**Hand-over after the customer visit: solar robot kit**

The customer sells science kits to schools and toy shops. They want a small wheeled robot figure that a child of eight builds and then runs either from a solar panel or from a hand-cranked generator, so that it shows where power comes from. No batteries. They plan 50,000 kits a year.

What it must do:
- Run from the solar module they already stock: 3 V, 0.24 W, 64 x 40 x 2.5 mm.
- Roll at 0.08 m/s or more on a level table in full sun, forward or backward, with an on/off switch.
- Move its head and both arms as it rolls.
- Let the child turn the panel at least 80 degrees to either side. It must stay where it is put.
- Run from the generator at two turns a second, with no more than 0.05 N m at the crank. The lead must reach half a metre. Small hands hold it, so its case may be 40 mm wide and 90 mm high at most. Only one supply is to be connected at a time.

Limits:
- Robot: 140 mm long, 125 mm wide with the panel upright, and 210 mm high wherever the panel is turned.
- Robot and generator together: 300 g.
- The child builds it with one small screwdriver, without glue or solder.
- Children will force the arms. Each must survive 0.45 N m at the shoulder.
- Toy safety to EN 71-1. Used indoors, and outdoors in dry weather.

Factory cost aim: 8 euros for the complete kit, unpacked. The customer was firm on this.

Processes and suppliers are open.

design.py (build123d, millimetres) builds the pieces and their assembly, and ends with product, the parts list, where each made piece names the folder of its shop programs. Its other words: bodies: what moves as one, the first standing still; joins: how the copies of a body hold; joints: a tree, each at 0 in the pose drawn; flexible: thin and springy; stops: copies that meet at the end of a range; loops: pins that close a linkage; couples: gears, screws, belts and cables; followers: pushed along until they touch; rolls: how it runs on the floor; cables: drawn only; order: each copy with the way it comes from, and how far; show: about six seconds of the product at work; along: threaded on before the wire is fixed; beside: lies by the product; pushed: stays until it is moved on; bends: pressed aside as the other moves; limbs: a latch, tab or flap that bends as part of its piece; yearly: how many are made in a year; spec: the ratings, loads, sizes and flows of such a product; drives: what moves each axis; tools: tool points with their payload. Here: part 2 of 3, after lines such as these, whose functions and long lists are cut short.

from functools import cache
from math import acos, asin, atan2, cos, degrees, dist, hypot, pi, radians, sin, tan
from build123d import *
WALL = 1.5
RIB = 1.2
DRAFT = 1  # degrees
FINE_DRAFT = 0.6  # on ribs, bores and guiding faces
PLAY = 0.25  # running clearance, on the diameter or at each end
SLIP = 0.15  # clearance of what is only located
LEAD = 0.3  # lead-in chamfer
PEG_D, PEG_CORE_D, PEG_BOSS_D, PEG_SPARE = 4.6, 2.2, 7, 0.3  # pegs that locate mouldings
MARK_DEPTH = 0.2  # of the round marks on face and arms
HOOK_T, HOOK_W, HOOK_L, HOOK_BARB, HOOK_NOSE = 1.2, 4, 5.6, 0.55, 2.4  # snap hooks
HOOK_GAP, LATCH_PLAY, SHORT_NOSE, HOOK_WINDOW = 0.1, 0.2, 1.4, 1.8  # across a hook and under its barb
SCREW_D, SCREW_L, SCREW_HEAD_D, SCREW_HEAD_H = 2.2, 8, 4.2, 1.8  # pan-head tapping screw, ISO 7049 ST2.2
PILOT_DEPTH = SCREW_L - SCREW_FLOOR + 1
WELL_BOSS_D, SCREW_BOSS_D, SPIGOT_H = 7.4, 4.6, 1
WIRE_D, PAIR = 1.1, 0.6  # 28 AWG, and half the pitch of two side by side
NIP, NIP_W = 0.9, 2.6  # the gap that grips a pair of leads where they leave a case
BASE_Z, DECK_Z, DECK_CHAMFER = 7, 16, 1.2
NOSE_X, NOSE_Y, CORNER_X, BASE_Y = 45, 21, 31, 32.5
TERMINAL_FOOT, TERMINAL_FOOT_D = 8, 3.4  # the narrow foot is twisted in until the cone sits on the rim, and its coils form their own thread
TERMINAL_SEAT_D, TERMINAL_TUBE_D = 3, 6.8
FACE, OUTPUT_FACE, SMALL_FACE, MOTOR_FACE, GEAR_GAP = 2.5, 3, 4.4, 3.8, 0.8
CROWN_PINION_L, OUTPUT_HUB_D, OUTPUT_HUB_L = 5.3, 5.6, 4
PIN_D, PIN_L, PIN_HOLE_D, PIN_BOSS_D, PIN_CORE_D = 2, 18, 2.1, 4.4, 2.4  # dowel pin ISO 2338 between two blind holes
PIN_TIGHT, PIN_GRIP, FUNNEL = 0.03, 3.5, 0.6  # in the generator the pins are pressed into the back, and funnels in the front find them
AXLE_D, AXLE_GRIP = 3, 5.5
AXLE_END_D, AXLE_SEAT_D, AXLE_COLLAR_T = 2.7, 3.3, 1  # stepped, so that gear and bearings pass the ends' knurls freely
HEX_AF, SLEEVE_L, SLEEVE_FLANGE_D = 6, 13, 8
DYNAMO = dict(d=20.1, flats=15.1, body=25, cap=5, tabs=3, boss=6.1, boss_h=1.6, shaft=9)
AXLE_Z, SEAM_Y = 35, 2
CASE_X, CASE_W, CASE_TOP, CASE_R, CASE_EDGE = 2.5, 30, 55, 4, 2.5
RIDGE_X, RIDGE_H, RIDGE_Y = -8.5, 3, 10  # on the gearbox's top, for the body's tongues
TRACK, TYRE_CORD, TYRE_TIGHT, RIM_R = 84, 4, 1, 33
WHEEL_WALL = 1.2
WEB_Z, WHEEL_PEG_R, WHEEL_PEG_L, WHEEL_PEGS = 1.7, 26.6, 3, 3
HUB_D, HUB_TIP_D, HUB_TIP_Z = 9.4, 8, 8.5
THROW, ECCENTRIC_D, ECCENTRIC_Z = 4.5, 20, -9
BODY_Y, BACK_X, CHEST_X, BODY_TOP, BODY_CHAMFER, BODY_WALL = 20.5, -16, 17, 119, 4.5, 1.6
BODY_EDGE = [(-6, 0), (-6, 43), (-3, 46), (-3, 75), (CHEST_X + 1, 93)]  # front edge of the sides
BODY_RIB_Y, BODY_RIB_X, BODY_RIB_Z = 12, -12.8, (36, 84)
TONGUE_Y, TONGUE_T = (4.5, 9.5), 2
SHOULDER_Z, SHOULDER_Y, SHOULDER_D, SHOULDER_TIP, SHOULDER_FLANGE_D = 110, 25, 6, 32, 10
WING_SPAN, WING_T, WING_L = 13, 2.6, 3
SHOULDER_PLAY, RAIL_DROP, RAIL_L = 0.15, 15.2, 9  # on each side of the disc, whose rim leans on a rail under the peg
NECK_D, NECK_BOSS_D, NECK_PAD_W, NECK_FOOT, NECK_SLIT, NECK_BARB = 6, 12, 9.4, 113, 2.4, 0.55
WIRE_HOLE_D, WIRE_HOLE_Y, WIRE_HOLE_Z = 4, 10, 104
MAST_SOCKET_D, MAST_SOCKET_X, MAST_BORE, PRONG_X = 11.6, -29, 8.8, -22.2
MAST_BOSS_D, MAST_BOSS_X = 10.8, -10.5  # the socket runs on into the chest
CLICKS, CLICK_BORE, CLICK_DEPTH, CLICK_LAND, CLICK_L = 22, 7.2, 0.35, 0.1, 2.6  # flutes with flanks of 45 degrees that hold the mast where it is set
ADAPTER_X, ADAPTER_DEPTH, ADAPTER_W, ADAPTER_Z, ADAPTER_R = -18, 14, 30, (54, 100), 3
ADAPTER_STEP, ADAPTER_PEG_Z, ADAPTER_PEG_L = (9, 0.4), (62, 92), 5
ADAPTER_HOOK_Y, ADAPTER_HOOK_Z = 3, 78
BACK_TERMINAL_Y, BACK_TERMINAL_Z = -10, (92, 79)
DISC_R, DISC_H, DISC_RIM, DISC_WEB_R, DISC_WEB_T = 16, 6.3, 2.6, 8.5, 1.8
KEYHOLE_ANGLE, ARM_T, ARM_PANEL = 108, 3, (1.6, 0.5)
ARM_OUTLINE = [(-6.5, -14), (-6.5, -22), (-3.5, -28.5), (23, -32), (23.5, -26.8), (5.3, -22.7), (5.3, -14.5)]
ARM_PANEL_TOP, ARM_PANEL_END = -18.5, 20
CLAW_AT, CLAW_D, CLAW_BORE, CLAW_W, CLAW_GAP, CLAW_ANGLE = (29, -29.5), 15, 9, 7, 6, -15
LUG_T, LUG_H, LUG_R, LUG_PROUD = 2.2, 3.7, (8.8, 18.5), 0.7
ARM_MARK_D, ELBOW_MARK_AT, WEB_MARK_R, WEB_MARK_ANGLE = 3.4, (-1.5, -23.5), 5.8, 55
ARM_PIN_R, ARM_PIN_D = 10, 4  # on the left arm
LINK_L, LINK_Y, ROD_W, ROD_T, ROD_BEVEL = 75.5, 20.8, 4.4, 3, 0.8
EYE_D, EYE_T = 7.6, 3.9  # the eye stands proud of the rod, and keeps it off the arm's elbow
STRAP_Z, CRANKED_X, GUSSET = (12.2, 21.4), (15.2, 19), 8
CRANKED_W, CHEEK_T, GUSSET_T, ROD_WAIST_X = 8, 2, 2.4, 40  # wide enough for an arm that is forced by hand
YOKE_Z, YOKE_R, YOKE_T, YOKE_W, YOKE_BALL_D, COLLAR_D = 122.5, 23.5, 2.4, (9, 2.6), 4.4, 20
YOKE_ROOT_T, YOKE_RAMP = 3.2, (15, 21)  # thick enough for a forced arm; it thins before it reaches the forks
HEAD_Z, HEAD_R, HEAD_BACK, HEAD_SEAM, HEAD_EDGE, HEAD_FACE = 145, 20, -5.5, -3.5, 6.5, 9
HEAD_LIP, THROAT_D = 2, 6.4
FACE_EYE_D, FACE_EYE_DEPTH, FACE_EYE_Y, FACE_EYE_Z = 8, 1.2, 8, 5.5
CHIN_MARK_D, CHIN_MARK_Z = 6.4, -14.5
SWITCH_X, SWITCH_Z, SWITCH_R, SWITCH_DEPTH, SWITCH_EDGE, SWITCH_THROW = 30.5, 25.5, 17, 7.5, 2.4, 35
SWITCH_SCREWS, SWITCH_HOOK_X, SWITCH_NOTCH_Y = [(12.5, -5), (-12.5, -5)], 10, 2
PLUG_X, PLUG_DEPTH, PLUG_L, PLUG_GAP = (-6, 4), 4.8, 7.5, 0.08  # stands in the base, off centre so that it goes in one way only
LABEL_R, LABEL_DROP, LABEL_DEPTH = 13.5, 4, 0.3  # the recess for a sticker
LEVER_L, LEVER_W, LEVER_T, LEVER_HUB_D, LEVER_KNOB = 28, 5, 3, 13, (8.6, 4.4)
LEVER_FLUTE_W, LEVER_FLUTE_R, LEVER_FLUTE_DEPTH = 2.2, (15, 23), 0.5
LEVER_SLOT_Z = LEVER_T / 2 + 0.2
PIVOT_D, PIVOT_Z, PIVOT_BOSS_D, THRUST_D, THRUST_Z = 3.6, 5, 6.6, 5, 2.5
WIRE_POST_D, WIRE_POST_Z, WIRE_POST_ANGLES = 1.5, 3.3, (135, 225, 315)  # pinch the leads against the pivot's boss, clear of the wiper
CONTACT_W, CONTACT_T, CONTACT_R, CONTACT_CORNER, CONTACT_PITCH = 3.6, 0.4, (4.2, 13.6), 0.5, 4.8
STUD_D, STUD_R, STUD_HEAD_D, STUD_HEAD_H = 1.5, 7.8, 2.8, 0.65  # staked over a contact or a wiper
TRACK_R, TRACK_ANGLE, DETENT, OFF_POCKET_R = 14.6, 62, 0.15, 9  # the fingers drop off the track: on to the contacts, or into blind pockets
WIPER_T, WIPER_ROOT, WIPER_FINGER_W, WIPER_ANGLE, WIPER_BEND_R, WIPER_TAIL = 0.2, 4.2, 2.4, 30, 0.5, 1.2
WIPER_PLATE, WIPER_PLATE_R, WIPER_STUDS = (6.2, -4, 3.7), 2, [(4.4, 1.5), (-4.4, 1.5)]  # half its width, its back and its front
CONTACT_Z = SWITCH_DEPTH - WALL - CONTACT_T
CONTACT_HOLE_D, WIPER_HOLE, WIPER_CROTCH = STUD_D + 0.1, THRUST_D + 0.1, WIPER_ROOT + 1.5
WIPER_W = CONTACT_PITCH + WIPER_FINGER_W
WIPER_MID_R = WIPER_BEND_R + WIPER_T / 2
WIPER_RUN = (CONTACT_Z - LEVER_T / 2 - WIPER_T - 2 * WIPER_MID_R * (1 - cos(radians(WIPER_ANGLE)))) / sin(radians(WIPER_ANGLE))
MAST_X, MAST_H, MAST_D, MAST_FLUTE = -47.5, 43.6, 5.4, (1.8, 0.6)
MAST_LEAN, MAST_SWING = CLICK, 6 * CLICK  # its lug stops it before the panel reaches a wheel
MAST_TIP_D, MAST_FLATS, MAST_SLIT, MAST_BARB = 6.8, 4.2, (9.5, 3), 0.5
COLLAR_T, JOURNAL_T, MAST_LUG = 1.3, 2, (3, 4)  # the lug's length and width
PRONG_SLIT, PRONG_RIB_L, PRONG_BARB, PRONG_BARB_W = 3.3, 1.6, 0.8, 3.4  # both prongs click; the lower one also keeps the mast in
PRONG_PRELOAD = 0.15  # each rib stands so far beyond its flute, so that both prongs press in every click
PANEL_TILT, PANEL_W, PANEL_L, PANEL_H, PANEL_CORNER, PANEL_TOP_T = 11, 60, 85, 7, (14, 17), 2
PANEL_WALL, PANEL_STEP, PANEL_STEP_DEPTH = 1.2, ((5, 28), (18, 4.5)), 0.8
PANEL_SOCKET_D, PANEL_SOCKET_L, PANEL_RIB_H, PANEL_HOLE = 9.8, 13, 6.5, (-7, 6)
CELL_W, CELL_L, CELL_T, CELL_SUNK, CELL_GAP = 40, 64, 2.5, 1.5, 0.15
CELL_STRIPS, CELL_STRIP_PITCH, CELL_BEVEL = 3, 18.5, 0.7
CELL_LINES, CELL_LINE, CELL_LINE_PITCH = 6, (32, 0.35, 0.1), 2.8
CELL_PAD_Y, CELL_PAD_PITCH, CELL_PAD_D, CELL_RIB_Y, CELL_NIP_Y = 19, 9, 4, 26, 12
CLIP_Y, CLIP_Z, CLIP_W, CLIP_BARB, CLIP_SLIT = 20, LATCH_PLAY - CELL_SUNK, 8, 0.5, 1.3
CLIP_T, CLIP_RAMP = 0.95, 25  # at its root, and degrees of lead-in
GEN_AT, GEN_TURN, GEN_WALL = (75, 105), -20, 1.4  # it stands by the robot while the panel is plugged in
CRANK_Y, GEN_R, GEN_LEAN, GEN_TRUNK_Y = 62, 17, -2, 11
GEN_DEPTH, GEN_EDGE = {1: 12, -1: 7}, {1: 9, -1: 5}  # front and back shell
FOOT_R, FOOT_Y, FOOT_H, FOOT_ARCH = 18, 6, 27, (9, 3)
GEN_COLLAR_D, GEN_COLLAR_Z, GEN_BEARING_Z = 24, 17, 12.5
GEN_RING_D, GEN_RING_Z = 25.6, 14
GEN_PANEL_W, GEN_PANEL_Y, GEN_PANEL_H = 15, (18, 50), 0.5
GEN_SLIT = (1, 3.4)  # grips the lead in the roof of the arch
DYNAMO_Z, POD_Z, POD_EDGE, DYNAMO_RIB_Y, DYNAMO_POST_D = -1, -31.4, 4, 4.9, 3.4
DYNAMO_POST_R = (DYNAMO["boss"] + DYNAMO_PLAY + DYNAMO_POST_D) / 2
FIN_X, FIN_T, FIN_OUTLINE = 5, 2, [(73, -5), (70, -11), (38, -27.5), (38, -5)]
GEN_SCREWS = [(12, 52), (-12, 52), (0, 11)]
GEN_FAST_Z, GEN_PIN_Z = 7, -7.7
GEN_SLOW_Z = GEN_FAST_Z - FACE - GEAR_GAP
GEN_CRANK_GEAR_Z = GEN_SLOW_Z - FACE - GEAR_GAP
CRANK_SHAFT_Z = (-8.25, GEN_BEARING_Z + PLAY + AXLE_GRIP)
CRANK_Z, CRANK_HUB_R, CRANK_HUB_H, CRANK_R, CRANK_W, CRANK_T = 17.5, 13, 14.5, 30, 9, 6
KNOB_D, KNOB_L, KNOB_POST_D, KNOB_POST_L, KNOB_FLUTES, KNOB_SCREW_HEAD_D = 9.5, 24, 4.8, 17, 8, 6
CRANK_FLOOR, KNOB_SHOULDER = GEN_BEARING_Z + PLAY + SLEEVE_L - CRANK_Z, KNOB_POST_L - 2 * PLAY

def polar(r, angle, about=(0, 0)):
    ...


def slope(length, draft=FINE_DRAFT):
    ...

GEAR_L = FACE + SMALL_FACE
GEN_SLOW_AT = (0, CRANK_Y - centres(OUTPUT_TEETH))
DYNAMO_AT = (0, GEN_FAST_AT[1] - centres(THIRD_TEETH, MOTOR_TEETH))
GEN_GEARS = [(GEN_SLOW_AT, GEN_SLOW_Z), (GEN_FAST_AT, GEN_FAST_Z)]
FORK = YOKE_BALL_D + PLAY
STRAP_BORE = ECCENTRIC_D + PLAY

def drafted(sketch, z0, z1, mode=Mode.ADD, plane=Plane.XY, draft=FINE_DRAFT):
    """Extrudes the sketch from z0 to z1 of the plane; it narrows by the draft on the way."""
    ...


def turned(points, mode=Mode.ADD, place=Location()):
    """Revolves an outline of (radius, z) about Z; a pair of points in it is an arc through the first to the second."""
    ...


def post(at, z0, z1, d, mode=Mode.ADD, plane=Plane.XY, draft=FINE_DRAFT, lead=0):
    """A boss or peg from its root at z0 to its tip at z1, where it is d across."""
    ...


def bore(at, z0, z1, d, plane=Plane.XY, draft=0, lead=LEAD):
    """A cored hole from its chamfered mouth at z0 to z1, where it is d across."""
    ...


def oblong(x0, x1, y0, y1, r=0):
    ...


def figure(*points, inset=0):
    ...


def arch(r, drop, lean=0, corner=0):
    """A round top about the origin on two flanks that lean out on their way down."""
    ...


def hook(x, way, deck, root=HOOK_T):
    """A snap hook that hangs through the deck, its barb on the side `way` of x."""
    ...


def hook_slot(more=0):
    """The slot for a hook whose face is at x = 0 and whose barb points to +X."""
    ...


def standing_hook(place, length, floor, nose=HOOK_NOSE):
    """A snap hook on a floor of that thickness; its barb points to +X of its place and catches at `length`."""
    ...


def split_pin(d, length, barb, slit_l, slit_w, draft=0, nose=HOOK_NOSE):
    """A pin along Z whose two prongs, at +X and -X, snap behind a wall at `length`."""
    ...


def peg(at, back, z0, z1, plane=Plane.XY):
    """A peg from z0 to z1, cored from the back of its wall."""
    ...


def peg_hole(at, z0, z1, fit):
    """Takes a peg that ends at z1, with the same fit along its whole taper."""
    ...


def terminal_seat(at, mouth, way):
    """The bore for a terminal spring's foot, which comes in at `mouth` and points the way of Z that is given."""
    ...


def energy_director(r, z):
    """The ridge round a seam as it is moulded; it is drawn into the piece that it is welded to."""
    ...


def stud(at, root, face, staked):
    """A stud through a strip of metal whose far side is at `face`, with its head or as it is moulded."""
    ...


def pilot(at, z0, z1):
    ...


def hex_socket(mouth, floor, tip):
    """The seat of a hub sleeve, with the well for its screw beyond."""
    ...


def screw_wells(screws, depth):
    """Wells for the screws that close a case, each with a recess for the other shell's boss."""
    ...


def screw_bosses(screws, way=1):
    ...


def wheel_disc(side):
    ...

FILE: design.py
def make_left_wheel_disc():
    web = WEB_Z - WHEEL_WALL
    with BuildSketch() as hollow:
        with Locations((THROW, 0)):
            Circle(ECCENTRIC_D / 2 - WALL)
        Circle(HUB_D / 2 + 0.3, mode=Mode.SUBTRACT)
        fillet([v for v in hollow.vertices() if abs(v.Y) > 1], 0.6)
    with BuildPart() as eccentric:
        post((THROW, 0), web, ECCENTRIC_Z, ECCENTRIC_D, lead=LEAD)
        drafted(hollow.sketch, ECCENTRIC_Z, web, Mode.SUBTRACT)
        post((0, 0), web, ECCENTRIC_Z, HUB_D - 1, Mode.SUBTRACT)
    with BuildPart() as disc:
        add(wheel_disc(-1))
        add(eccentric.part)
    return disc.part


def make_tyre():  # its bore is smaller than the seat, on which it is stretched
    with BuildPart() as tyre:
        with BuildSketch(Plane.XZ):
            with Locations((AXLE_Z - TYRE_CORD / 2 - TYRE_TIGHT / 4, 0)):
                SlotOverall(TYRE_CORD + TYRE_TIGHT / 2, TYRE_CORD)
        revolve(axis=Axis.Z)
    return tyre.part


# ---- body

BODY_SOLE = Plane((BODY_EDGE[0][0], 0, DECK_Z), z_dir=(slope(1), 0, 1))


def body_outline(inset=0):
    y, top, corner = BODY_Y - inset, BODY_TOP - inset, BODY_CHAMFER - inset * (2 - 2**0.5)
    half = [(y, DECK_Z - 1), (y, top - corner), (y - corner, top)]
    return figure(*half, *[(-a, b) for a, b in half[::-1]])


def body_front():
    """All that lies before the front edges of the body's sides."""
    with BuildPart() as front:
        extrude(Plane.XZ * figure(*BODY_EDGE, (2 * NOSE_X, BODY_EDGE[-1][1]), (2 * NOSE_X, 0)), 2 * BASE_Y, both=True)
    return front.part


TONGUE_Z = AXLE_Z + CASE_TOP + 0.5, AXLE_Z + CASE_TOP + RIDGE_H + PLAY
TONGUE_X = RIDGE_X + WALL + PLAY
ADAPTER_HOOKS = [Pos(0, ADAPTER_HOOK_Z) * Rot(0, 0, turn) * Pos(ADAPTER_HOOK_Y, 0) for turn in (0, 180)]


def tongue_window(way):
    """The opening under a tongue, back through the wall."""
    with BuildPart() as window:
        drafted(oblong(way * (TONGUE_Y[0] - LEAD), way * (TONGUE_Y[1] + LEAD), TONGUE_Z[0] - LEAD, TONGUE_Z[1] + 0.1), BACK_X, TONGUE_X, plane=Plane.YZ)
    return window.part


def click_room(start):
    """The fluted end of the mast's socket, along Z; it narrows by the draft."""
    r, half = CLICK_BORE / 2, CLICK_LAND / 2
    with BuildPart() as room:
        for z in (start, MAST_BOSS_X):
            with BuildSketch(Plane.XY.offset(z)):
                Circle(r)
                with PolarLocations(0, CLICKS, 90):
                    add(figure((r - LEAD, -half - CLICK_DEPTH - LEAD), (r + CLICK_DEPTH, -half), (r + CLICK_DEPTH, half), (r - LEAD, half + CLICK_DEPTH + LEAD)))
                scale(by=1 + slope(MAST_BOSS_X - z, DRAFT) / r)
        loft(ruled=True)
    return room.part


def make_body():
    back, across = Plane.YZ, Plane.XZ
    ceiling, boss_top = BODY_TOP - BODY_WALL, YOKE_Z - YOKE_ROOT_T / 2 - 0.05
    with BuildPart() as pad:  # lengthens the neck's bearing
        extrude(Pos(0, 0, BODY_TOP) * Rot(0, 0, -90) * arch(NECK_PAD_W / 2, -BACK_X, DRAFT), NECK_FOOT - BODY_TOP - 1)
        split(bisect_by=Plane((0, 0, NECK_FOOT), z_dir=(-slope(1), 0, 1)))
    with BuildPart() as room:
        drafted(body_outline(BODY_WALL - slope(CHEST_X)), CHEST_X, BACK_X + WALL, plane=back)
        add(pad.part, mode=Mode.SUBTRACT)
        post((0, SHOULDER_Z), BACK_X, MAST_BOSS_X, MAST_BOSS_D, Mode.SUBTRACT, back)
        for way in (1, -1):  # ribs that bear on the gearbox
            drafted(oblong(way * BODY_RIB_Y - RIB / 2, way * BODY_RIB_Y + RIB / 2, *BODY_RIB_Z), BACK_X, BODY_RIB_X, Mode.SUBTRACT, back)
    with BuildPart() as wings:
        y = -SHOULDER_Y - DISC_WEB_T - SHOULDER_PLAY
        for way in (1, -1):
            drafted(Pos(y, SHOULDER_Z) * oblong(0, -WING_L, -WING_T / 2, WING_T / 2), 0, way * WING_SPAN / 2, plane=back)
        fillet([e for e in wings.edges().filter_by(Axis.Y) if abs(e.center().X) > 1], 1.1)
    with BuildPart() as shoulder:
        post((0, SHOULDER_Z), BODY_Y - 1, SHOULDER_TIP, SHOULDER_D, plane=across, draft=0, lead=0.5)
        post((0, SHOULDER_Z), SHOULDER_Y - SHOULDER_PLAY - WALL, SHOULDER_Y - SHOULDER_PLAY, SHOULDER_FLANGE_D, plane=across, draft=0)
        add(wings.part)
    with BuildPart() as rail:
        drafted(Pos(0, SHOULDER_Z - RAIL_DROP) * oblong(1 - BODY_Y, SHOULDER_PLAY - SHOULDER_Y, -WALL / 2, WALL / 2), 0, RAIL_L, plane=back)
        chamfer(rail.edges().filter_by(lambda e: e.length < 2).group_by(Axis.X)[-1].sort_by(Axis.Y)[0], 1)
    with BuildPart() as hood:  # its edges stop the mast's lug
        post((0, 0), MAST_SOCKET_X, MAST_SOCKET_X - MAST_LUG[0], MAST_SOCKET_D - 2 * slope(MAST_LUG[0]))
        edge = lambda r: polar(MAST_LUG[1] / 2, MAST_SWING, polar(r, MAST_SWING - 90))
        half = [edge(MAST_BORE / 4), edge(MAST_SOCKET_D), (MAST_SOCKET_D, MAST_SOCKET_D)]
        drafted(figure(*half, *[(-y, z) for y, z in half[::-1]]), MAST_SOCKET_X, MAST_SOCKET_X - MAST_LUG[0], Mode.INTERSECT)
    with BuildPart() as body:
        drafted(body_outline(), 0, CHEST_X, plane=back)
        drafted(body_outline(), 0, BACK_X, plane=back)
        add(room.part, mode=Mode.SUBTRACT)
        add(body_front(), mode=Mode.SUBTRACT)
        split(bisect_by=BODY_SOLE)
        for part in (shoulder.part, rail.part):
            add(part)
            add(mirror(part, across, mode=Mode.PRIVATE))
        post((0, 0), BODY_TOP - 1, boss_top, NECK_BOSS_D, draft=0)
        bore((0, 0), boss_top, NECK_FOOT - 1, NECK_D + PLAY, lead=0.5)
        drafted(oblong(WALL - NECK_PAD_W / 2, NECK_PAD_W / 2 - WALL, SHOULDER_Z + MAST_SOCKET_D / 2 + LEAD, ceiling), BACK_X, -NECK_PAD_W / 2, Mode.SUBTRACT, back)
        post((0, SHOULDER_Z), BACK_X, MAST_SOCKET_X, MAST_SOCKET_D, plane=back)
        add(back * Pos(0, SHOULDER_Z) * hood.part)
        flutes = MAST_BOSS_X - CLICK_L
        bore((0, SHOULDER_Z), MAST_SOCKET_X - MAST_LUG[0], flutes - FUNNEL, MAST_BORE - 2 * slope(flutes - FUNNEL - PRONG_X), back, FINE_DRAFT)
        bore((0, SHOULDER_Z), flutes - FUNNEL, flutes + 1, CLICK_BORE - 0.1, back, lead=FUNNEL)
        add(back * Pos(0, SHOULDER_Z) * click_room(flutes - 1), mode=Mode.SUBTRACT)
        for place in ADAPTER_HOOKS:
            drafted(place * hook_slot(), BACK_X, BACK_X + WALL, Mode.SUBTRACT, back, 0)
        for z in ADAPTER_PEG_Z:
            peg((0, z), BACK_X + WALL, BACK_X, BACK_X - ADAPTER_PEG_L, back)
        for way in (1, -1):
            tongue = oblong(way * TONGUE_Y[0], way * TONGUE_Y[1], TONGUE_Z[0], TONGUE_Z[1] + TONGUE_T)  # drops over the gearbox's ridge
            drafted(tongue, BACK_X + WALL, TONGUE_X + TONGUE_T, plane=back)
            add(tongue_window(way), mode=Mode.SUBTRACT)
            bore((way * WIRE_HOLE_Y, WIRE_HOLE_Z), BACK_X, BACK_X + WALL, WIRE_HOLE_D, back)
            drafted(hook(way * (BODY_Y - LEAD), way, DECK_Z, WALL), BODY_EDGE[0][0], BODY_EDGE[0][0] - HOOK_W, plane=back)
    return body.part


# ---- adapter: X to the left, Y up from the floor, Z forward from its rim

def adapter_block(inset=0):
    (low, top), (step_z, step) = ADAPTER_Z, ADAPTER_STEP
    outline = lambda less: oblong(less - ADAPTER_W / 2, ADAPTER_W / 2 - less, low + less, top - less, ADAPTER_R + 1 - less)
    with BuildPart() as block:
        drafted(outline(inset + step), 0, inset - ADAPTER_DEPTH)
        fillet(block.faces().sort_by(Axis.Z)[0].edges(), 2 - inset)
        if not inset:
            drafted(outline(0), 0, -step_z)
    return block.part


ADAPTER_TERMINALS = [(BACK_TERMINAL_Y, z) for z in BACK_TERMINAL_Z]
ADAPTER_FLOOR = RIB - ADAPTER_DEPTH
ADAPTER_HOOK_L = BACK_X + WALL + LATCH_PLAY - ADAPTER_X - ADAPTER_FLOOR


def make_adapter():
    floor, foot = ADAPTER_FLOOR, BACK_X - ADAPTER_X
    with BuildPart() as adapter:
        add(adapter_block())
        add(adapter_block(RIB), mode=Mode.SUBTRACT)
        for z in ADAPTER_PEG_Z:
            post((0, z), floor, foot, PEG_BOSS_D)
            peg_hole((0, z), foot, foot - ADAPTER_PEG_L, SLIP)
            bore((0, z), -ADAPTER_DEPTH, foot - ADAPTER_PEG_L - PEG_SPARE - RIB, PEG_D, draft=FINE_DRAFT, lead=0)
        for at in ADAPTER_TERMINALS:
            post(at, floor, TERMINAL_FOOT - ADAPTER_DEPTH, TERMINAL_TUBE_D)
            terminal_seat(at, -ADAPTER_DEPTH, 1)
        for place in ADAPTER_HOOKS:
            standing_hook(Pos(0, 0, floor) * place, ADAPTER_HOOK_L, RIB, SHORT_NOSE)
    return adapter.part


# ---- arms and link

def lugs(more=0):
    """The fork on a shoulder disc that takes a ball of the head's yoke."""
    inner, outer = FORK / 2 - slope(LUG_H) - more, FORK / 2 + LUG_T + more
    return [oblong(way * inner, way * outer, LUG_R[0] - more, LUG_R[1] + more, 0.9 + more) for way in (1, -1)]


def arm(with_pin):
    crown = (DISC_WEB_R + DISC_R) / 2 - 0.3
    with BuildPart() as hollow:
        turned([(DISC_WEB_R + 1.3, 0), (DISC_WEB_R + 1.4, DISC_WEB_T), ((crown, DISC_H - WALL), (DISC_R - WALL, DISC_WEB_T)), (DISC_R - 1.4, 0)])
        for lug in lugs(slope(DISC_H) + 0.05):
            drafted(lug, DISC_H, 0, Mode.SUBTRACT)
        if with_pin:
            post((-ARM_PIN_R, 0), DISC_H, 0, ARM_PIN_D + 0.4, Mode.SUBTRACT)
    with BuildSketch() as panel:
        add(figure(*ARM_OUTLINE, inset=ARM_PANEL[0]))
        add(oblong(-DISC_R, ARM_PANEL_END, ARM_PANEL_TOP, -3 * DISC_R), mode=Mode.INTERSECT)
    with BuildPart() as claw:
        post((0, 0), 0, CLAW_W, CLAW_D, lead=0.6)
        bore((0, 0), CLAW_W, 0, CLAW_BORE, draft=FINE_DRAFT, lead=0.6)
        drafted(figure((0, -CLAW_GAP / 2 + 0.6), (CLAW_D, -CLAW_GAP / 2 - 0.6), (CLAW_D, CLAW_GAP / 2 + 0.6), (0, CLAW_GAP / 2 - 0.6)), CLAW_W, 0, Mode.SUBTRACT)
    with BuildPart() as ribs:  # the lugs run on over the ring
        for lug in lugs():
            drafted(lug, 0, DISC_H + 1)
        turned([(DISC_WEB_R, 0), (LUG_R[1] + 1, 0), (LUG_R[1] + 1, DISC_RIM - 1), ((crown + 1, DISC_H + LUG_PROUD), (DISC_WEB_R, DISC_H - LUG_PROUD))], Mode.INTERSECT)
    with BuildPart() as part:
        drafted(figure(*ARM_OUTLINE), 0, ARM_T, draft=DRAFT)
        drafted(panel.sketch, ARM_T, ARM_T - ARM_PANEL[1], Mode.SUBTRACT, draft=0)
        turned([(0, 0), (DISC_R, 0), (DISC_R - 0.05, DISC_RIM), ((crown, DISC_H), (DISC_WEB_R + 0.1, DISC_RIM)), (DISC_WEB_R, DISC_WEB_T), (0, DISC_WEB_T)])
        add(Pos(*CLAW_AT) * Rot(0, 0, CLAW_ANGLE) * claw.part)
        add(ribs.part)
        for lug in lugs():
            drafted(lug, 0, -LUG_H)
        with BuildSketch(Plane.XY.offset(DISC_WEB_T)):
            Circle(DISC_WEB_R + 0.05)
        extrude(amount=DISC_RIM, mode=Mode.SUBTRACT)
        add(hollow.part, mode=Mode.SUBTRACT)
        with BuildSketch():
            SlotOverall(WING_SPAN + 1.6, WING_T + 0.4, rotation=KEYHOLE_ANGLE)
        extrude(amount=DISC_WEB_T, mode=Mode.SUBTRACT)
        bore((0, 0), 0, DISC_WEB_T, SHOULDER_D + PLAY)
        for at, z in ((ELBOW_MARK_AT, ARM_T - ARM_PANEL[1]), *[(polar(way * WEB_MARK_R, WEB_MARK_ANGLE), DISC_WEB_T) for way in (1, -1)]):
            bore(at, z, z - MARK_DEPTH, ARM_MARK_D, lead=0)
        if with_pin:
            post((-ARM_PIN_R, 0), 0, LINK_Y - SHOULDER_Y, ARM_PIN_D, lead=LEAD)
    return part.part


def make_right_arm():
    return arm(False)


def make_left_arm():
    with BuildPart() as part:
        add(arm(True))
        mirror(about=Plane.XY, mode=Mode.REPLACE)
    return part.part


def make_link():
    (z0, z1), (under, over), rim = STRAP_Z, CRANKED_X, STRAP_BORE / 2
    with BuildPart() as cranked:  # two cheeks carry the strap
        drafted(oblong(0, over, -CRANKED_W / 2, CRANKED_W / 2), 0, z1)
        extrude(Plane.XZ * figure((under + 0.4, 0), (under, z0), (rim - 1, z0), (rim - 1, z1), (over, z1), (over, 0)), CRANKED_W, both=True, mode=Mode.INTERSECT)
        drafted(oblong(0, under, CHEEK_T - CRANKED_W / 2, CRANKED_W / 2 - CHEEK_T), z1, z0, Mode.SUBTRACT)
    with BuildPart() as gusset:
        drafted(oblong(under + 1, LINK_L, -GUSSET_T / 2, GUSSET_T / 2), 0, z1)
        side = figure((over - 1, 0), (over - 1, ROD_T + GUSSET + 2), (over + GUSSET + 2, ROD_T - 1), (over + GUSSET + 2, 0))
        extrude(Plane.XZ * side, GUSSET_T, both=True, mode=Mode.INTERSECT)
    with BuildPart() as rod:
        half = [(over - 1, CRANKED_W / 2 - 0.1), (ROD_WAIST_X, ROD_W / 2), (LINK_L, ROD_W / 2)]
        drafted(figure(*half, *[(x, -y) for x, y in half[::-1]]), 0, ROD_T, draft=DRAFT)
        chamfer([e for e in rod.edges().group_by(Axis.Z)[-1] if abs(e.center().Y) > 1], ROD_BEVEL)
    with BuildPart() as link:
        add([rod.part, cranked.part, gusset.part])
        post((LINK_L, 0), 0, EYE_T, EYE_D, lead=LEAD)
        post((0, 0), z0, z1, STRAP_BORE + 2 * WALL)
        bore((0, 0), z1, z0, STRAP_BORE, draft=FINE_DRAFT)
        bore((LINK_L, 0), EYE_T, 0, ARM_PIN_D + PLAY + 0.05)
    return link.part


# ---- head

FACE_PLACE = Pos(0, 0, HEAD_Z - YOKE_Z) * Plane.YZ.location
FACE_R = ((HEAD_R - 1.2) ** 2 / (HEAD_FACE - HEAD_EDGE) + HEAD_FACE - HEAD_EDGE) / 2


def face_height(r):
    return HEAD_FACE - FACE_R + (FACE_R**2 - r**2) ** 0.5


def make_head():
    inner, neck = HEAD_R - WALL, YOKE_Z - NECK_FOOT + PLAY
    ball = (FACE_EYE_D**2 / 4 / FACE_EYE_DEPTH + FACE_EYE_DEPTH) / 2
    eyes = [(way * FACE_EYE_Y, FACE_EYE_Z, face_height(hypot(FACE_EYE_Y, FACE_EYE_Z)) + ball - FACE_EYE_DEPTH) for way in (1, -1)]
    with BuildPart() as room:
        turned([(0, HEAD_SEAM), (inner + LEAD, HEAD_SEAM), (inner, HEAD_SEAM + LEAD), (inner, HEAD_SEAM + HEAD_LIP + 0.2),
                (inner - 0.2, face_height(inner - 0.2) - WALL),
                ((inner / 2, face_height(inner / 2) - WALL), (0, HEAD_FACE - WALL))])
        with Locations(*eyes):
            Sphere(ball + RIB, mode=Mode.SUBTRACT)
    with BuildPart() as mark:
        post((0, CHIN_MARK_Z), 0, HEAD_FACE, CHIN_MARK_D, draft=0)
        turned([(0, 0), (HEAD_R, 0), (HEAD_R, face_height(HEAD_R) - MARK_DEPTH), ((HEAD_R / 2, face_height(HEAD_R / 2) - MARK_DEPTH), (0, HEAD_FACE - MARK_DEPTH))], Mode.SUBTRACT)
    with BuildPart() as face:
        turned([(0, HEAD_SEAM), (HEAD_R - 0.06, HEAD_SEAM), (HEAD_R, 0), (HEAD_R - 0.07, HEAD_EDGE - 1.2), ((HEAD_R - 0.4, HEAD_EDGE - 0.4), (HEAD_R - 1.2, HEAD_EDGE)),
                ((HEAD_R / 2, face_height(HEAD_R / 2)), (0, HEAD_FACE))])
        add([room.part, mark.part], mode=Mode.SUBTRACT)
        with Locations(*eyes):
            Sphere(ball, mode=Mode.SUBTRACT)
    with BuildPart() as band:  # the yoke's thickness, with a ramp that runs on into each thin end
        half = [(0, YOKE_T / 2), (COLLAR_D, YOKE_T / 2 - slope(COLLAR_D, DRAFT)), (COLLAR_D, slope(COLLAR_D, DRAFT) - YOKE_T / 2)]
        extrude(Plane.XZ * figure(*half, *[(-x, -z) for x, z in half]), YOKE_R, both=True)
        (start, stop), root, end = YOKE_RAMP, YOKE_ROOT_T / 2, YOKE_R - 1
        low = root - (root - YOKE_T / 2) * (end - start) / (stop - start)
        half = [(start, -root), (end, -low), (end, low), (start, root)]
        for way in (1, -1):
            drafted(figure(*half, *[(-y, -z) for y, z in half]), 0, way * COLLAR_D, plane=Plane.YZ, draft=DRAFT)
    with BuildPart() as yoke:
        with BuildSketch():
            Circle(COLLAR_D / 2)
            half = [(YOKE_W[1] / 2, -YOKE_R), (YOKE_W[0] / 2, 0), (YOKE_W[1] / 2, YOKE_R)]
            add(figure(*half, *[(-x, -y) for x, y in half]))
        extrude(amount=YOKE_T, both=True)
        add(band.part, mode=Mode.INTERSECT)
        with Locations((0, YOKE_R), (0, -YOKE_R)):
            Sphere(YOKE_BALL_D / 2)
    with BuildPart() as head:
        add(yoke.part)
        add(Rot(180, 0, 0) * Rot(0, 0, 90) * split_pin(NECK_D, neck, NECK_BARB, neck + HOOK_NOSE - YOKE_ROOT_T / 2, NECK_SLIT))
        post((0, 0), 0, HEAD_Z - YOKE_Z - inner - 0.3, THROAT_D, draft=0)
        add(FACE_PLACE * face.part)
    return head.part


def make_head_back():
    lip, top = HEAD_R - WALL - 0.05, HEAD_SEAM + HEAD_LIP
    with BuildPart() as back:
        turned([(0, HEAD_BACK), (HEAD_R - 1.3, HEAD_BACK), ((HEAD_R - 0.45, HEAD_BACK + 0.35), (HEAD_R - 0.1, HEAD_BACK + 1.2)), (HEAD_R - 0.06, HEAD_SEAM),
                (lip, HEAD_SEAM), (lip, top - LEAD), (lip - LEAD, top), (lip - RIB, top), (lip - RIB - 0.1, HEAD_BACK + RIB), (0, HEAD_BACK + RIB)])
        energy_director(HEAD_R - (WALL - LEAD) / 2, HEAD_SEAM)  # melts into the head's rim
    return back.part


# ---- switch

def switch_plug(side, inset):
    """One shell's half of the plug, which tapers like its sleeve in the base; with an inset, the room in it."""
    sole, (x0, x1) = DECK_Z - SWITCH_Z, PLUG_X
    with BuildPart() as plug:
        drafted(oblong(x0 + inset, x1 - inset, sole - PLUG_L + inset, sole + 2 * WALL, 0.6), 0, side * (PLUG_DEPTH + 1))
        split(bisect_by=Plane((0, sole, side * (PLUG_DEPTH - inset)), z_dir=(0, slope(1), -side)))
    return plug.part


def switch_block(side, inset=0):
    with BuildPart() as block:
        drafted(arch(SWITCH_R - inset, SWITCH_Z - DECK_Z - inset, corner=3 - inset), 0, side * (SWITCH_DEPTH - inset))
        fillet(block.faces().sort_by(Axis.Z)[-1 if side > 0 else 0].edges(), SWITCH_EDGE - inset)
        add(switch_plug(side, inset))
    return block.part


def lever_slot():
    edge = lambda way, r: polar(LEVER_W / 2, 90 - way * (SWITCH_THROW + 90), polar(r, 90 - way * SWITCH_THROW))
    return figure(edge(1, SWITCH_R - 3), edge(1, LEVER_L), edge(-1, LEVER_L), edge(-1, SWITCH_R - 3))


def lead_notch(way):
    return Pos(0, SWITCH_NOTCH_Y) * oblong(way * (SWITCH_R - 3), way * (SWITCH_R + 2), -NIP / 2, NIP / 2)


def contact_outline(gap=0, start=CONTACT_R[0]):
    return oblong(-CONTACT_W / 2 - gap, CONTACT_W / 2 + gap, start - gap, CONTACT_R[1] + gap, CONTACT_CORNER + gap)


CONTACT_PLACES, OFF_PLACES = [[Rot(0, 0, turn) * Pos(way * CONTACT_PITCH / 2, 0) for way in (1, -1)] for turn in (-SWITCH_THROW, SWITCH_THROW)]
WIRE_RING_R = (PIVOT_BOSS_D + WIRE_D) / 2


def switch_shell(side, staked):
    wall, top = side * (SWITCH_DEPTH - WALL), side * (CONTACT_Z - DETENT)
    with BuildSketch() as sector:
        Circle(TRACK_R + 1)
        add(figure((0, -3), polar(LEVER_L, 90 - TRACK_ANGLE), (0, LEVER_L), polar(LEVER_L, 90 + TRACK_ANGLE)), mode=Mode.INTERSECT)
    with BuildPart() as track:  # the wiper slides on it, and climbs a ramp out of each pocket
        drafted(sector.sketch, side * SWITCH_DEPTH, top, draft=0)
        for place in CONTACT_PLACES:
            drafted(place * contact_outline(0.1), top, wall, Mode.SUBTRACT, draft=0)
            drafted(place * contact_outline(0.1 + LEAD), top, top + side * (LEAD + 0.05), Mode.SUBTRACT, draft=45)
        for place in OFF_PLACES:
            loft([Pos(0, 0, top + side * sunk) * place * contact_outline(0.1 + LEAD - sunk, OFF_POCKET_R) for sunk in (0, DETENT)], ruled=True, mode=Mode.SUBTRACT)
    with BuildPart() as room:
        add(switch_block(side, WALL))
        add(track.part, mode=Mode.SUBTRACT)
        post((0, 0), wall, side * (THRUST_Z + 0.1), PIVOT_BOSS_D, Mode.SUBTRACT)
        for angle in WIRE_POST_ANGLES:
            post(polar(WIRE_RING_R + (WIRE_D + WIRE_POST_D) / 2 - 0.05, angle), wall, side * WIRE_POST_Z, WIRE_POST_D, Mode.SUBTRACT, lead=LEAD)
        for at in SWITCH_SCREWS:
            post(at, side * SWITCH_DEPTH, 0, WELL_BOSS_D if side < 0 else PEG_BOSS_D, Mode.SUBTRACT)
    with BuildPart() as shell:
        add(switch_block(side))
        add(room.part, mode=Mode.SUBTRACT)
        add([place * stud((0, STUD_R), wall, side * CONTACT_Z, staked) for place in CONTACT_PLACES])
        bore((0, 0), side * (THRUST_Z + 0.1), side * (PIVOT_Z + PLAY), PIVOT_D + PLAY)
        drafted(lever_slot(), 0, side * LEVER_SLOT_Z, Mode.SUBTRACT, draft=0)
        for way in (1, -1):
            drafted(lead_notch(way), 0, side * NIP_W / 2, Mode.SUBTRACT, draft=0)
    return shell.part


def make_switch_front(staked=True):
    with BuildPart() as shell:
        add(switch_shell(1, staked))
        drafted(arch(LABEL_R, LABEL_DROP, corner=1.5), SWITCH_DEPTH, SWITCH_DEPTH - LABEL_DEPTH, Mode.SUBTRACT, draft=0)
        screw_bosses(SWITCH_SCREWS, -1)
    return shell.part


def make_switch_back(staked=True):
    with BuildPart() as shell:
        add(switch_shell(-1, staked))
        screw_wells(SWITCH_SCREWS, -SWITCH_DEPTH)
        for way in (1, -1):
            drafted(hook(way * SWITCH_HOOK_X, way, DECK_Z - SWITCH_Z), 0, -HOOK_W)
    return shell.part

def make_switch_lever(staked=True):
    r, z = LEVER_KNOB[0] / 2, LEVER_KNOB[1] / 2
    with BuildPart() as lever:
        with BuildSketch():
            Circle(LEVER_HUB_D / 2)
            Rectangle(LEVER_W, LEVER_L, align=(Align.CENTER, Align.MIN))
        extrude(amount=LEVER_T / 2, both=True)
        turned([(0, -z), (r - z, -z), ((r, 0), (r - z, z)), (0, z)], place=Pos(0, LEVER_L) * Rot(0, 0, -90))
        for way in (1, -1):
            face = way * LEVER_T / 2
            drafted(oblong(-LEVER_FLUTE_W / 2, LEVER_FLUTE_W / 2, *LEVER_FLUTE_R, 1), face, face - way * LEVER_FLUTE_DEPTH, Mode.SUBTRACT, draft=0)
            post((0, 0), 0, way * THRUST_Z, THRUST_D, draft=0, lead=LEAD)  # centres the wiper and bears on the shell
            post((0, 0), 0, way * PIVOT_Z, PIVOT_D, draft=0, lead=LEAD)
            add([stud(at, face, face + way * WIPER_T, staked) for at in WIPER_STUDS])
    return lever.part


def make_contact():
    with BuildPart() as contact:
        extrude(contact_outline(), CONTACT_T)
        bore((0, STUD_R), 0, CONTACT_T, CONTACT_HOLE_D, lead=0)
    return contact.part


def wiper_outline(length):
    """The fork seen from above, or in the flat, with fingers that end at `length`."""
    with BuildSketch() as outline:
        half, back, front = WIPER_PLATE
        add(oblong(-half, half, back, front, WIPER_PLATE_R))
        add(oblong(-WIPER_W / 2, WIPER_W / 2, 0, length))
        fillet([v for v in outline.vertices() if abs(abs(v.X) - WIPER_W / 2) < 0.01 and v.Y < WIPER_ROOT], LEAD)
        add(oblong(WIPER_FINGER_W - WIPER_W / 2, WIPER_W / 2 - WIPER_FINGER_W, WIPER_CROTCH, 2 * length, 1), mode=Mode.SUBTRACT)
        Circle(WIPER_HOLE / 2, mode=Mode.SUBTRACT)
        with Locations(*WIPER_STUDS):
            Circle(CONTACT_HOLE_D / 2, mode=Mode.SUBTRACT)
    return outline.sketch


def make_wiper():
    with BuildPart() as wiper:
        with BuildSketch(Plane.YZ):
            with BuildLine():
                root = Line((-WIPER_ROOT, WIPER_T / 2), (WIPER_ROOT, WIPER_T / 2))
                knee = JernArc(root @ 1, root % 1, WIPER_MID_R, WIPER_ANGLE)
                finger = PolarLine(knee @ 1, WIPER_RUN, WIPER_ANGLE)
                tip = JernArc(finger @ 1, finger % 1, WIPER_MID_R, -2 * WIPER_ANGLE)
                PolarLine(tip @ 1, WIPER_TAIL, -WIPER_ANGLE)
            trace(line_width=WIPER_T)
        extrude(amount=WIPER_W, both=True)
        extrude(wiper_outline(SWITCH_R), SWITCH_DEPTH, both=True, mode=Mode.INTERSECT)
    return wiper.part


# ---- mast and panel

MAST_TOP = Pos(0, 0, MAST_H) * Rot(0, PANEL_TILT, 0)
MAST_MOUTH, PRONG_ROOT, PRONG_CATCH = MAST_SOCKET_X - MAST_X, PRONG_X - MAST_X, MAST_BOSS_X - MAST_X
MAST_CATCH = PANEL_SOCKET_L + PANEL_WALL + LATCH_PLAY


def mast_collar(d, t, place):
    """A disc about Z of its place, which thins toward both sides of the mast's bend."""
    thick, thin = t / 2, t / 2 - slope(d, DRAFT)
    half = [(0, thick), (d, thin), (d, -thin)]
    with BuildPart() as collar:
        Cylinder(d / 2, 2 * t)
        extrude(Plane.YZ * figure(*half, *[(-y, -z) for y, z in half]), d, both=True, mode=Mode.INTERSECT)
    add(place * collar.part)


def mast_prongs():
    """The split end of the mast, along Z from its bend; +X is the lower prong."""
    r, crest, end = (CLICK_BORE - PLAY) / 2, CLICK_BORE / 2 + CLICK_DEPTH + PRONG_PRELOAD, PRONG_CATCH - 0.4
    barb, catch = CLICK_BORE / 2 + PRONG_BARB, PRONG_CATCH + 0.1
    flank = 1 + CLICK_LAND / 2
    with BuildPart() as ribs:
        half = [(crest - 1, -flank), (crest, -CLICK_LAND / 2), (crest, CLICK_LAND / 2), (crest - 1, flank)]
        extrude(Pos(0, 0, end - PRONG_RIB_L) * figure(*half, *[(-x, -y) for x, y in half]), PRONG_RIB_L - 0.2, dir=(0, 0, 1))
        chamfer(ribs.edges().group_by(Axis.Z)[-1].group_by(SortBy.LENGTH)[0], LEAD)  # leads the ribs into the flutes
    with BuildPart() as hook_:  # its back slopes, so that a firm pull frees the mast
        turned([(0, end - 1), (r - 0.1, end - 1), (r - 0.1, catch - 0.1), (barb, catch + 0.4), (barb, catch + 0.8), (r - 0.5, catch + HOOK_NOSE), (0, catch + HOOK_NOSE)])
        add(Pos(r, 0, catch) * Box(2 * r, PRONG_BARB_W, 4 * HOOK_NOSE, mode=Mode.PRIVATE), mode=Mode.INTERSECT)
    with BuildPart() as prongs:
        post((0, 0), PRONG_ROOT - JOURNAL_T / 2, end, 2 * r, draft=0, lead=LEAD)
        add([ribs.part, hook_.part])
        for way in (1, -1):
            drafted(oblong(-PRONG_SLIT / 2, PRONG_SLIT / 2, PRONG_ROOT + 0.1, 2 * PRONG_CATCH, 0.8), way * barb, 0, Mode.SUBTRACT, Plane.XZ)
    return prongs.part


def make_mast():
    (width, depth), (lug_l, lug_w) = MAST_FLUTE, MAST_LUG
    journals = (MAST_MOUTH + JOURNAL_T / 2 - 2 * SLIP, PRONG_ROOT - JOURNAL_T / 2)
    with BuildPart() as tip:  # the flats clock the panel
        add(split_pin(MAST_TIP_D, MAST_CATCH, MAST_BARB, *MAST_SLIT, FINE_DRAFT, SHORT_NOSE))
        flats = MAST_FLATS / 2 + slope(MAST_CATCH)
        drafted(oblong(-MAST_D, MAST_D, -flats, flats), 0, 2 * MAST_CATCH, Mode.INTERSECT)
        extrude(tip.faces().sort_by(Axis.Z)[0], COLLAR_T / 2)
    with BuildPart() as mast:
        with BuildLine(Plane.XZ):
            FilletPolyline((journals[1], 0), (0, 0), (0, MAST_H + 1), radius=MAST_D / 2 + 0.6)
        with BuildSketch(Plane.YZ.offset(journals[1])):
            with Locations(Rot(0, 0, 45)):
                Circle(MAST_D / 2)
        sweep()
        split(bisect_by=Plane(MAST_TOP).offset(-COLLAR_T / 2), keep=Keep.BOTTOM)
        mast_collar(PANEL_SOCKET_D - 0.4, COLLAR_T, MAST_TOP * Pos(0, 0, -COLLAR_T / 2))
        add(MAST_TOP * tip.part)
        for x in journals:  # collars that run in the socket
            mast_collar(MAST_BORE + 2 * slope(PRONG_ROOT - x) - 0.2, JOURNAL_T, Pos(x, 0) * Rot(0, 90, 0))
        add(Rot(0, 90, 0) * mast_prongs())
        for way in (1, -1):  # the lug, which also ends the mast's way in
            drafted(oblong(MAST_MOUTH - lug_l, MAST_MOUTH - SLIP, -MAST_SOCKET_D / 2, -1), 0, way * lug_w / 2, plane=Plane.XZ)
        with BuildSketch() as flute:  # keeps the section from sinking
            add(oblong(-width / 2, width / 2, -width / 2, MAST_H - 2 * COLLAR_T))
            add(oblong(-width / 2, MAST_MOUTH - lug_l - 1, -width / 2, width / 2))
            fillet(flute.vertices(), 0.5)
        for way in (1, -1):
            drafted(flute.sketch, way * MAST_D / 2, way * (MAST_D / 2 - depth), Mode.SUBTRACT, Plane.XZ, 0)
    return mast.part


def panel_outline(inset=0):
    x, y, (a, b) = PANEL_W / 2, PANEL_L / 2, PANEL_CORNER
    half = [(x - a, -y), (x, b - y), (x, y - b), (x - a, y)]
    return figure(*half, *[(-u, -v) for u, v in half], inset=inset)


def cell_outline(more=0):
    return oblong(-CELL_W / 2 - more, CELL_W / 2 + more, -CELL_L / 2 - more, CELL_L / 2 + more, 1 + more)


def panel_groove():
    """The hollow under the frame's rim."""
    with BuildPart() as hollow:
        drafted(panel_outline(PANEL_WALL), -PANEL_H, -PANEL_TOP_T, draft=DRAFT)
        drafted(cell_outline(CELL_GAP + PANEL_WALL + slope(PANEL_H, DRAFT)), 0, -PANEL_H, Mode.SUBTRACT, draft=DRAFT)
    return hollow.part


CLIP_PLACES = [Rot(0, 0, turn) * Pos(CELL_W / 2 + CELL_GAP, way * CLIP_Y) for turn in (0, 180) for way in (1, -1)]


@cache
def clip_window():
    """The opening under a clip's barb."""
    with BuildPart() as window:
        drafted(oblong(-CLIP_BARB - 1, PANEL_WALL - CLIP_T, -CLIP_W / 2 - LEAD, CLIP_W / 2 + LEAD), -PANEL_H, CLIP_Z)
    return window.part


@cache
def clip_slit():
    """The gap that frees a clip from the rim."""
    back = PANEL_WALL + slope(PANEL_H - PANEL_TOP_T, DRAFT)
    with BuildPart() as slit:
        extrude(oblong(back, back + CLIP_SLIT, -CLIP_W / 2 - LEAD, CLIP_W / 2 + LEAD), -PANEL_TOP_T)
        for way in (1, -1):
            drafted(oblong(-1.5, back + CLIP_SLIT, way * CLIP_W / 2, way * (CLIP_W / 2 + CLIP_SLIT)), 0, PANEL_WALL - PANEL_H)
    return slit.part


def make_panel_frame():
    floor = PANEL_WALL - PANEL_H
    with BuildPart() as barb:
        land = CLIP_Z + 0.2
        side = figure((1, CLIP_Z), (-CLIP_BARB, CLIP_Z), (-CLIP_BARB, land), (slope(-land, CLIP_RAMP) - CLIP_BARB, 0), (1, 0))
        extrude(Plane.XZ * side, CLIP_W / 2 - 0.1, both=True)
    with BuildSketch() as flatted:
        more = SLIP + 2 * slope(MAST_CATCH)
        Circle((MAST_TIP_D + more) / 2)
        Rectangle(2 * MAST_D, MAST_FLATS + more, mode=Mode.INTERSECT)
    with BuildPart() as ribs:  # brace the socket out to the walls round the module
        for reach, turn in ((CELL_W / 2 + 1, 0), (CELL_L / 2 + 1, 90)):
            with BuildPart(mode=Mode.PRIVATE) as rib:
                drafted(oblong(-reach, reach, -RIB / 2, RIB / 2), 0, -PANEL_RIB_H - 1)
                extrude(Plane.XZ * figure((reach, 0), (reach, -0.5), (0, -PANEL_RIB_H), (-reach, -0.5), (-reach, 0)), RIB, both=True, mode=Mode.INTERSECT)
            add(Pos(0, 0, -PANEL_H) * Rot(0, 0, turn) * rib.part)
    with BuildPart() as frame:
        drafted(panel_outline(), -PANEL_H, 0, draft=DRAFT)
        chamfer(frame.edges().group_by(Axis.Z)[-1], 0.6)
        add(panel_groove(), mode=Mode.SUBTRACT)
        drafted(cell_outline(CELL_GAP + slope(-floor, DRAFT)), 0, floor, Mode.SUBTRACT, draft=DRAFT)
        drafted(cell_outline(CELL_GAP + CELL_BEVEL), 0, -CELL_BEVEL, Mode.SUBTRACT, draft=45)
        (wide, long), (broad, deep) = PANEL_STEP
        x, y = PANEL_W / 2, PANEL_L / 2
        for turn in (0, 180):
            for step in (figure((x, -long / 2 - 1), (x, long / 2 + 1), (x - wide, long / 2 - 2), (x - wide, 2 - long / 2)),
                         figure((-broad / 2 - 1, y), (broad / 2 + 1, y), (broad / 2 - 2, y - deep), (2 - broad / 2, y - deep))):
                drafted(Rot(0, 0, turn) * step, 0, -PANEL_STEP_DEPTH, Mode.SUBTRACT, draft=0)
            drafted(Rot(0, 0, turn) * oblong(4 - CELL_W / 2, CELL_W / 2 - 4, CELL_RIB_Y, CELL_RIB_Y + 1), floor, -CELL_SUNK - CELL_T)
        for place in CLIP_PLACES:
            add(place * clip_slit(), mode=Mode.SUBTRACT)
            add(place * clip_window(), mode=Mode.SUBTRACT)
            add(place * barb.part)
        post((0, 0), -PANEL_H, -PANEL_H - PANEL_SOCKET_L, PANEL_SOCKET_D)
        add(ribs.part)
        drafted(flatted.sketch, -PANEL_H - PANEL_SOCKET_L, floor, Mode.SUBTRACT)
        bore((0, 0), -PANEL_H - PANEL_SOCKET_L, -PANEL_H - PANEL_SOCKET_L + LEAD + 0.01, MAST_TIP_D + more + 0.1)
        bore(PANEL_HOLE, -PANEL_H, floor, WIRE_HOLE_D + 1)
        drafted(Pos(PANEL_HOLE[0], CELL_NIP_Y) * oblong(-4, 4, -0.5, 0.5), floor, CLIP_Z - CELL_T - NIP - 0.1)  # grips the leads
    return frame.part


def make_solar_conductors():
    length, width, depth = CELL_LINE
    with BuildPart() as conductors:
        with BuildSketch(Plane.XY.offset(CELL_T)):
            with GridLocations(0, CELL_STRIP_PITCH, 1, CELL_STRIPS), GridLocations(0, CELL_LINE_PITCH, 1, CELL_LINES):
                Rectangle(length, width)
        extrude(amount=-depth)
        for way in (1, -1):
            post((PANEL_HOLE[0] + way * CELL_PAD_PITCH / 2, CELL_PAD_Y), 0, depth, CELL_PAD_D, draft=0)
    return conductors.part


def make_solar_module():
    with BuildPart() as module:
        extrude(cell_outline(), CELL_T)
        add(make_solar_conductors(), mode=Mode.SUBTRACT)
    return module.part


# ---- generator

POD_GAP = slope(DYNAMO["body"] - DYNAMO["cap"] - DYNAMO_Z) + SLIP / 2  # the pod locates the end of the can, and its flat keys it


def dynamo_pod(inset=0):
    """The dynamo's pod as one solid, flat toward the gears; with an inset, the room in it."""
    more, end, edge = POD_GAP + GEN_WALL - inset, POD_Z + inset, POD_EDGE - inset
    r = DYNAMO["d"] / 2 + more
    corner = (r + slope(end + edge) - edge, end + edge)
    with BuildPart() as pod:
        turned([(0, 0), (r, 0), polar(edge, 0, corner), (polar(edge, -45, corner), polar(edge, -90, corner)), (0, end)], place=Pos(*DYNAMO_AT) * Rot(0, 0, 90))
        split(bisect_by=Plane((0, DYNAMO_AT[1] + DYNAMO["flats"] / 2 + more, 0), z_dir=(0, -1, slope(1))))
    return pod.part


@cache
def generator_block(side, inset=0):
    """The front (1) or back (-1) half of the generator as one solid; with an inset, the room in it."""
    r, (wide, high) = FOOT_R - inset, FOOT_ARCH
    depth, edge = GEN_DEPTH[side] - inset, GEN_EDGE[side] - inset
    with BuildSketch(Plane.XZ) as section:
        add(figure((0, 0), (GEN_R - inset, 0), (GEN_R - inset - slope(depth, DRAFT), side * depth), (0, side * depth)))
        fillet([v for v in section.vertices() if v.X > 1 and abs(v.Y) > 1], edge)
    with BuildPart() as trunk:
        flank = Pos(0, CRANK_Y) * Rot(0, 0, GEN_LEAN) * section.sketch
        revolve(flank, Axis((0, CRANK_Y, 0), (0, 0, 1)), 180 - 2 * GEN_LEAN)
        for face, way in ((flank, 1), (mirror(flank, Plane.YZ, mode=Mode.PRIVATE), -1)):
            extrude(face, CRANK_Y - GEN_TRUNK_Y, dir=(*polar(1, way * GEN_LEAN - 90), 0))
    with BuildPart() as foot:
        top = FOOT_H - inset
        turned([(0, -1), (r - 1, -1), ((r, FOOT_Y), (0.7 * r, top - 6)), ((0.38 * r, top - 1.6), (0, top))], place=Rot(-90, 0, 0) * Rot(0, 0, 90 * side))
        half = [(2 * r, CRANK_Y), (2 * r, inset)]
        if side < 0:  # an arch through which the lead leaves
            half += [(wide / 2 + inset / 2, inset), (wide / 2 - high + inset / 2, high + inset)]
        drafted(figure(*half, *[(-x, y) for x, y in half[::-1]]), 0, side * (r + 1), Mode.INTERSECT)
    with BuildPart() as block:
        add(trunk.part)
        add(foot.part)
        if side < 0:
            add(dynamo_pod(inset))
    return block.part


def generator_shell(side, outside):
    depth = side * GEN_DEPTH[side]
    with BuildPart() as room:
        add(generator_block(side, GEN_WALL))
        for at in GEN_SCREWS:
            post(at, side * (FOOT_R + 1), 0, WELL_BOSS_D if side > 0 else SCREW_BOSS_D, Mode.SUBTRACT)
        if side > 0:  # a rib that shuts the lead's slit
            drafted(oblong(-WALL / 2, WALL / 2, 0, FOOT_ARCH[1] + GEN_WALL), FOOT_R + 1, 0, Mode.SUBTRACT)
    with BuildPart() as shell:
        add(generator_block(side))
        add(outside)
        add(room.part, mode=Mode.SUBTRACT)
        for at, top in GEN_GEARS:
            seat, end = (GEN_FAST_Z + PLAY, GEN_PIN_Z + PIN_L + 0.2) if side > 0 else (top - GEAR_L - PLAY, GEN_PIN_Z)
            post(at, depth - side * GEN_WALL / 2, seat, PIN_BOSS_D)
            if side > 0:
                bore(at, seat, end, PIN_HOLE_D, lead=FUNNEL)
            else:
                bore(at, seat, end + PIN_GRIP, PIN_D, draft=FINE_DRAFT)
                bore(at, end + PIN_GRIP, end, PIN_D - PIN_TIGHT, lead=0)
    return shell.part


def make_generator_front():
    at, inner = (0, CRANK_Y), GEN_DEPTH[1] - GEN_WALL
    hub = GEN_CRANK_GEAR_Z + OUTPUT_HUB_L + AXLE_COLLAR_T + PLAY
    with BuildSketch() as panel:
        add(oblong(-GEN_PANEL_W / 2, GEN_PANEL_W / 2, *GEN_PANEL_Y))
        with Locations(at):
            Circle(GEN_RING_D / 2 + 1.5, mode=Mode.SUBTRACT)
        fillet(panel.vertices(), 1)
    with BuildPart() as collar:
        post(at, GEN_DEPTH[1] - 3, GEN_COLLAR_Z, GEN_COLLAR_D, draft=DRAFT, lead=LEAD)
        post(at, GEN_DEPTH[1] - 3, GEN_RING_Z, GEN_RING_D, draft=DRAFT, lead=LEAD)
        drafted(panel.sketch, GEN_DEPTH[1] - 1, GEN_DEPTH[1] + GEN_PANEL_H, draft=0)
    with BuildPart() as shell:
        add(generator_shell(1, collar.part))
        bore(at, GEN_COLLAR_Z, GEN_BEARING_Z, GEN_COLLAR_D - 2 * WALL, draft=DRAFT, lead=0)
        post(at, inner, hub, AXLE_D + 2 * WALL)
        drafted(Pos(*GEN_SLOW_AT) * oblong(-1.5, 1.5, 1.5, 1.5 + RIB, 0.4), inner, GEN_SLOW_Z + PLAY)  # keeps the slow gear down
        bore(at, hub, GEN_BEARING_Z, AXLE_D + 0.2, lead=FUNNEL)
        for angle in (0, 180, 270):  # posts that centre the dynamo's nose and hold its face
            post(polar(DYNAMO_POST_R, angle, DYNAMO_AT), inner + GEN_WALL / 2, DYNAMO_Z + SLIP, DYNAMO_POST_D, lead=FUNNEL)
        screw_wells(GEN_SCREWS, FOOT_R + 1)
    return shell.part


def lead_slit():
    return oblong(-GEN_SLIT[0] / 2, GEN_SLIT[0] / 2, FOOT_ARCH[1] - 1, FOOT_ARCH[1] + GEN_WALL + 1)


def make_generator_back():
    at, inner = (0, CRANK_Y), GEN_WALL - GEN_DEPTH[-1]
    seat, rear = GEN_CRANK_GEAR_Z - OUTPUT_FACE - PLAY, DYNAMO_Z - DYNAMO["body"]
    with BuildPart() as fins:
        for x in (FIN_X, -FIN_X):
            drafted(oblong(x - FIN_T / 2, x + FIN_T / 2, DYNAMO_AT[1], CRANK_Y + GEN_R), 0, POD_Z)
        extrude(Plane.YZ * figure(*FIN_OUTLINE), GEN_R, both=True, mode=Mode.INTERSECT)
        for centre, _ in GEN_GEARS:  # bosses between the fins deepen the seats of the pins and the crank shaft
            post(centre, inner, GEN_PIN_Z - GEN_WALL, PIN_BOSS_D, lead=LEAD)
        post(at, inner, CRANK_SHAFT_Z[0] - PLAY - GEN_WALL, OUTPUT_HUB_D, lead=LEAD)
    with BuildPart() as shell:
        add(generator_shell(-1, fins.part))
        drafted(lead_slit(), 0, -GEN_SLIT[1], Mode.SUBTRACT, draft=0)
        add(dynamo_pod(GEN_WALL), mode=Mode.SUBTRACT)
        post(at, inner, seat, AXLE_D + 2 * WALL)
        bore(at, seat, CRANK_SHAFT_Z[0] - PLAY, AXLE_D + SLIP, draft=FINE_DRAFT)
        for way in (1, -1):  # ribs under the dynamo's end cap
            y = DYNAMO_AT[1] + way * DYNAMO_RIB_Y
            drafted(oblong(-4, 4, y - RIB / 2, y + RIB / 2), POD_Z + GEN_WALL, rear)
        screw_bosses(GEN_SCREWS)
        bore(GEN_SCREWS[-1], -FOOT_R, SPIGOT_H - PILOT_DEPTH - RIB, PIN_CORE_D, draft=FINE_DRAFT, lead=0)
    return shell.part


def crank_dome(inset=0):
    r, top = CRANK_HUB_R - inset, CRANK_HUB_H - inset
    return [(0, 0), (r, 0), (r - 0.1, CRANK_T - 1), ((r - 2.7, top - 3.4), (HUB_TIP_D / 2, top)), (0, top)]


def make_crank():
    at, mouth = (-CRANK_R, 0), CRANK_FLOOR - SLEEVE_L + RIB + PLAY
    web = lambda less: Pos(*at) * Rot(0, 0, 90) * arch(CRANK_W / 2 - less, CRANK_R)
    with BuildPart() as room:
        turned(crank_dome(GEN_WALL))
        drafted(web(GEN_WALL), 0, CRANK_T - WALL, draft=DRAFT)
        for angle in (45, 135):
            drafted(Rot(0, 0, angle) * oblong(-CRANK_HUB_R, CRANK_HUB_R, -0.6, 0.6), CRANK_HUB_H, 1, Mode.SUBTRACT)
    with BuildPart() as crank:
        drafted(web(0), 0, CRANK_T, draft=DRAFT)
        fillet(crank.edges().group_by(Axis.Z)[-1], 1)
        turned(crank_dome())
        add(room.part, mode=Mode.SUBTRACT)
        post((0, 0), CRANK_HUB_H - GEN_WALL, mouth, HUB_D, lead=LEAD)
        hex_socket(mouth, CRANK_FLOOR, CRANK_HUB_H)
        post(at, CRANK_T, CRANK_T + KNOB_POST_L, KNOB_POST_D, lead=LEAD)
        pilot(at, CRANK_T + KNOB_POST_L, CRANK_T + KNOB_POST_L - SCREW_L - 1)
        bore(at, CRANK_T - WALL, CRANK_T + KNOB_POST_L - SCREW_L - 1 - RIB, 2, draft=FINE_DRAFT, lead=0)
    return crank.part


def make_knob():
    with BuildPart() as knob:
        post((0, 0), 0, KNOB_L, KNOB_D, lead=LEAD)
        for k in range(KNOB_FLUTES):
            post(polar(KNOB_D / 2 + 0.8, 360 * k / KNOB_FLUTES), KNOB_L, 2, 2, Mode.SUBTRACT)
        bore((0, 0), 0, KNOB_SHOULDER, KNOB_POST_D + PLAY, draft=FINE_DRAFT)
        bore((0, 0), KNOB_L, KNOB_SHOULDER, KNOB_SCREW_HEAD_D + 0.6, draft=FINE_DRAFT, lead=0)
    return knob.part


# ---- where the groups stand
SIDEWAYS = Rot(90, 0, 0)  # Z to the robot's right, Y up
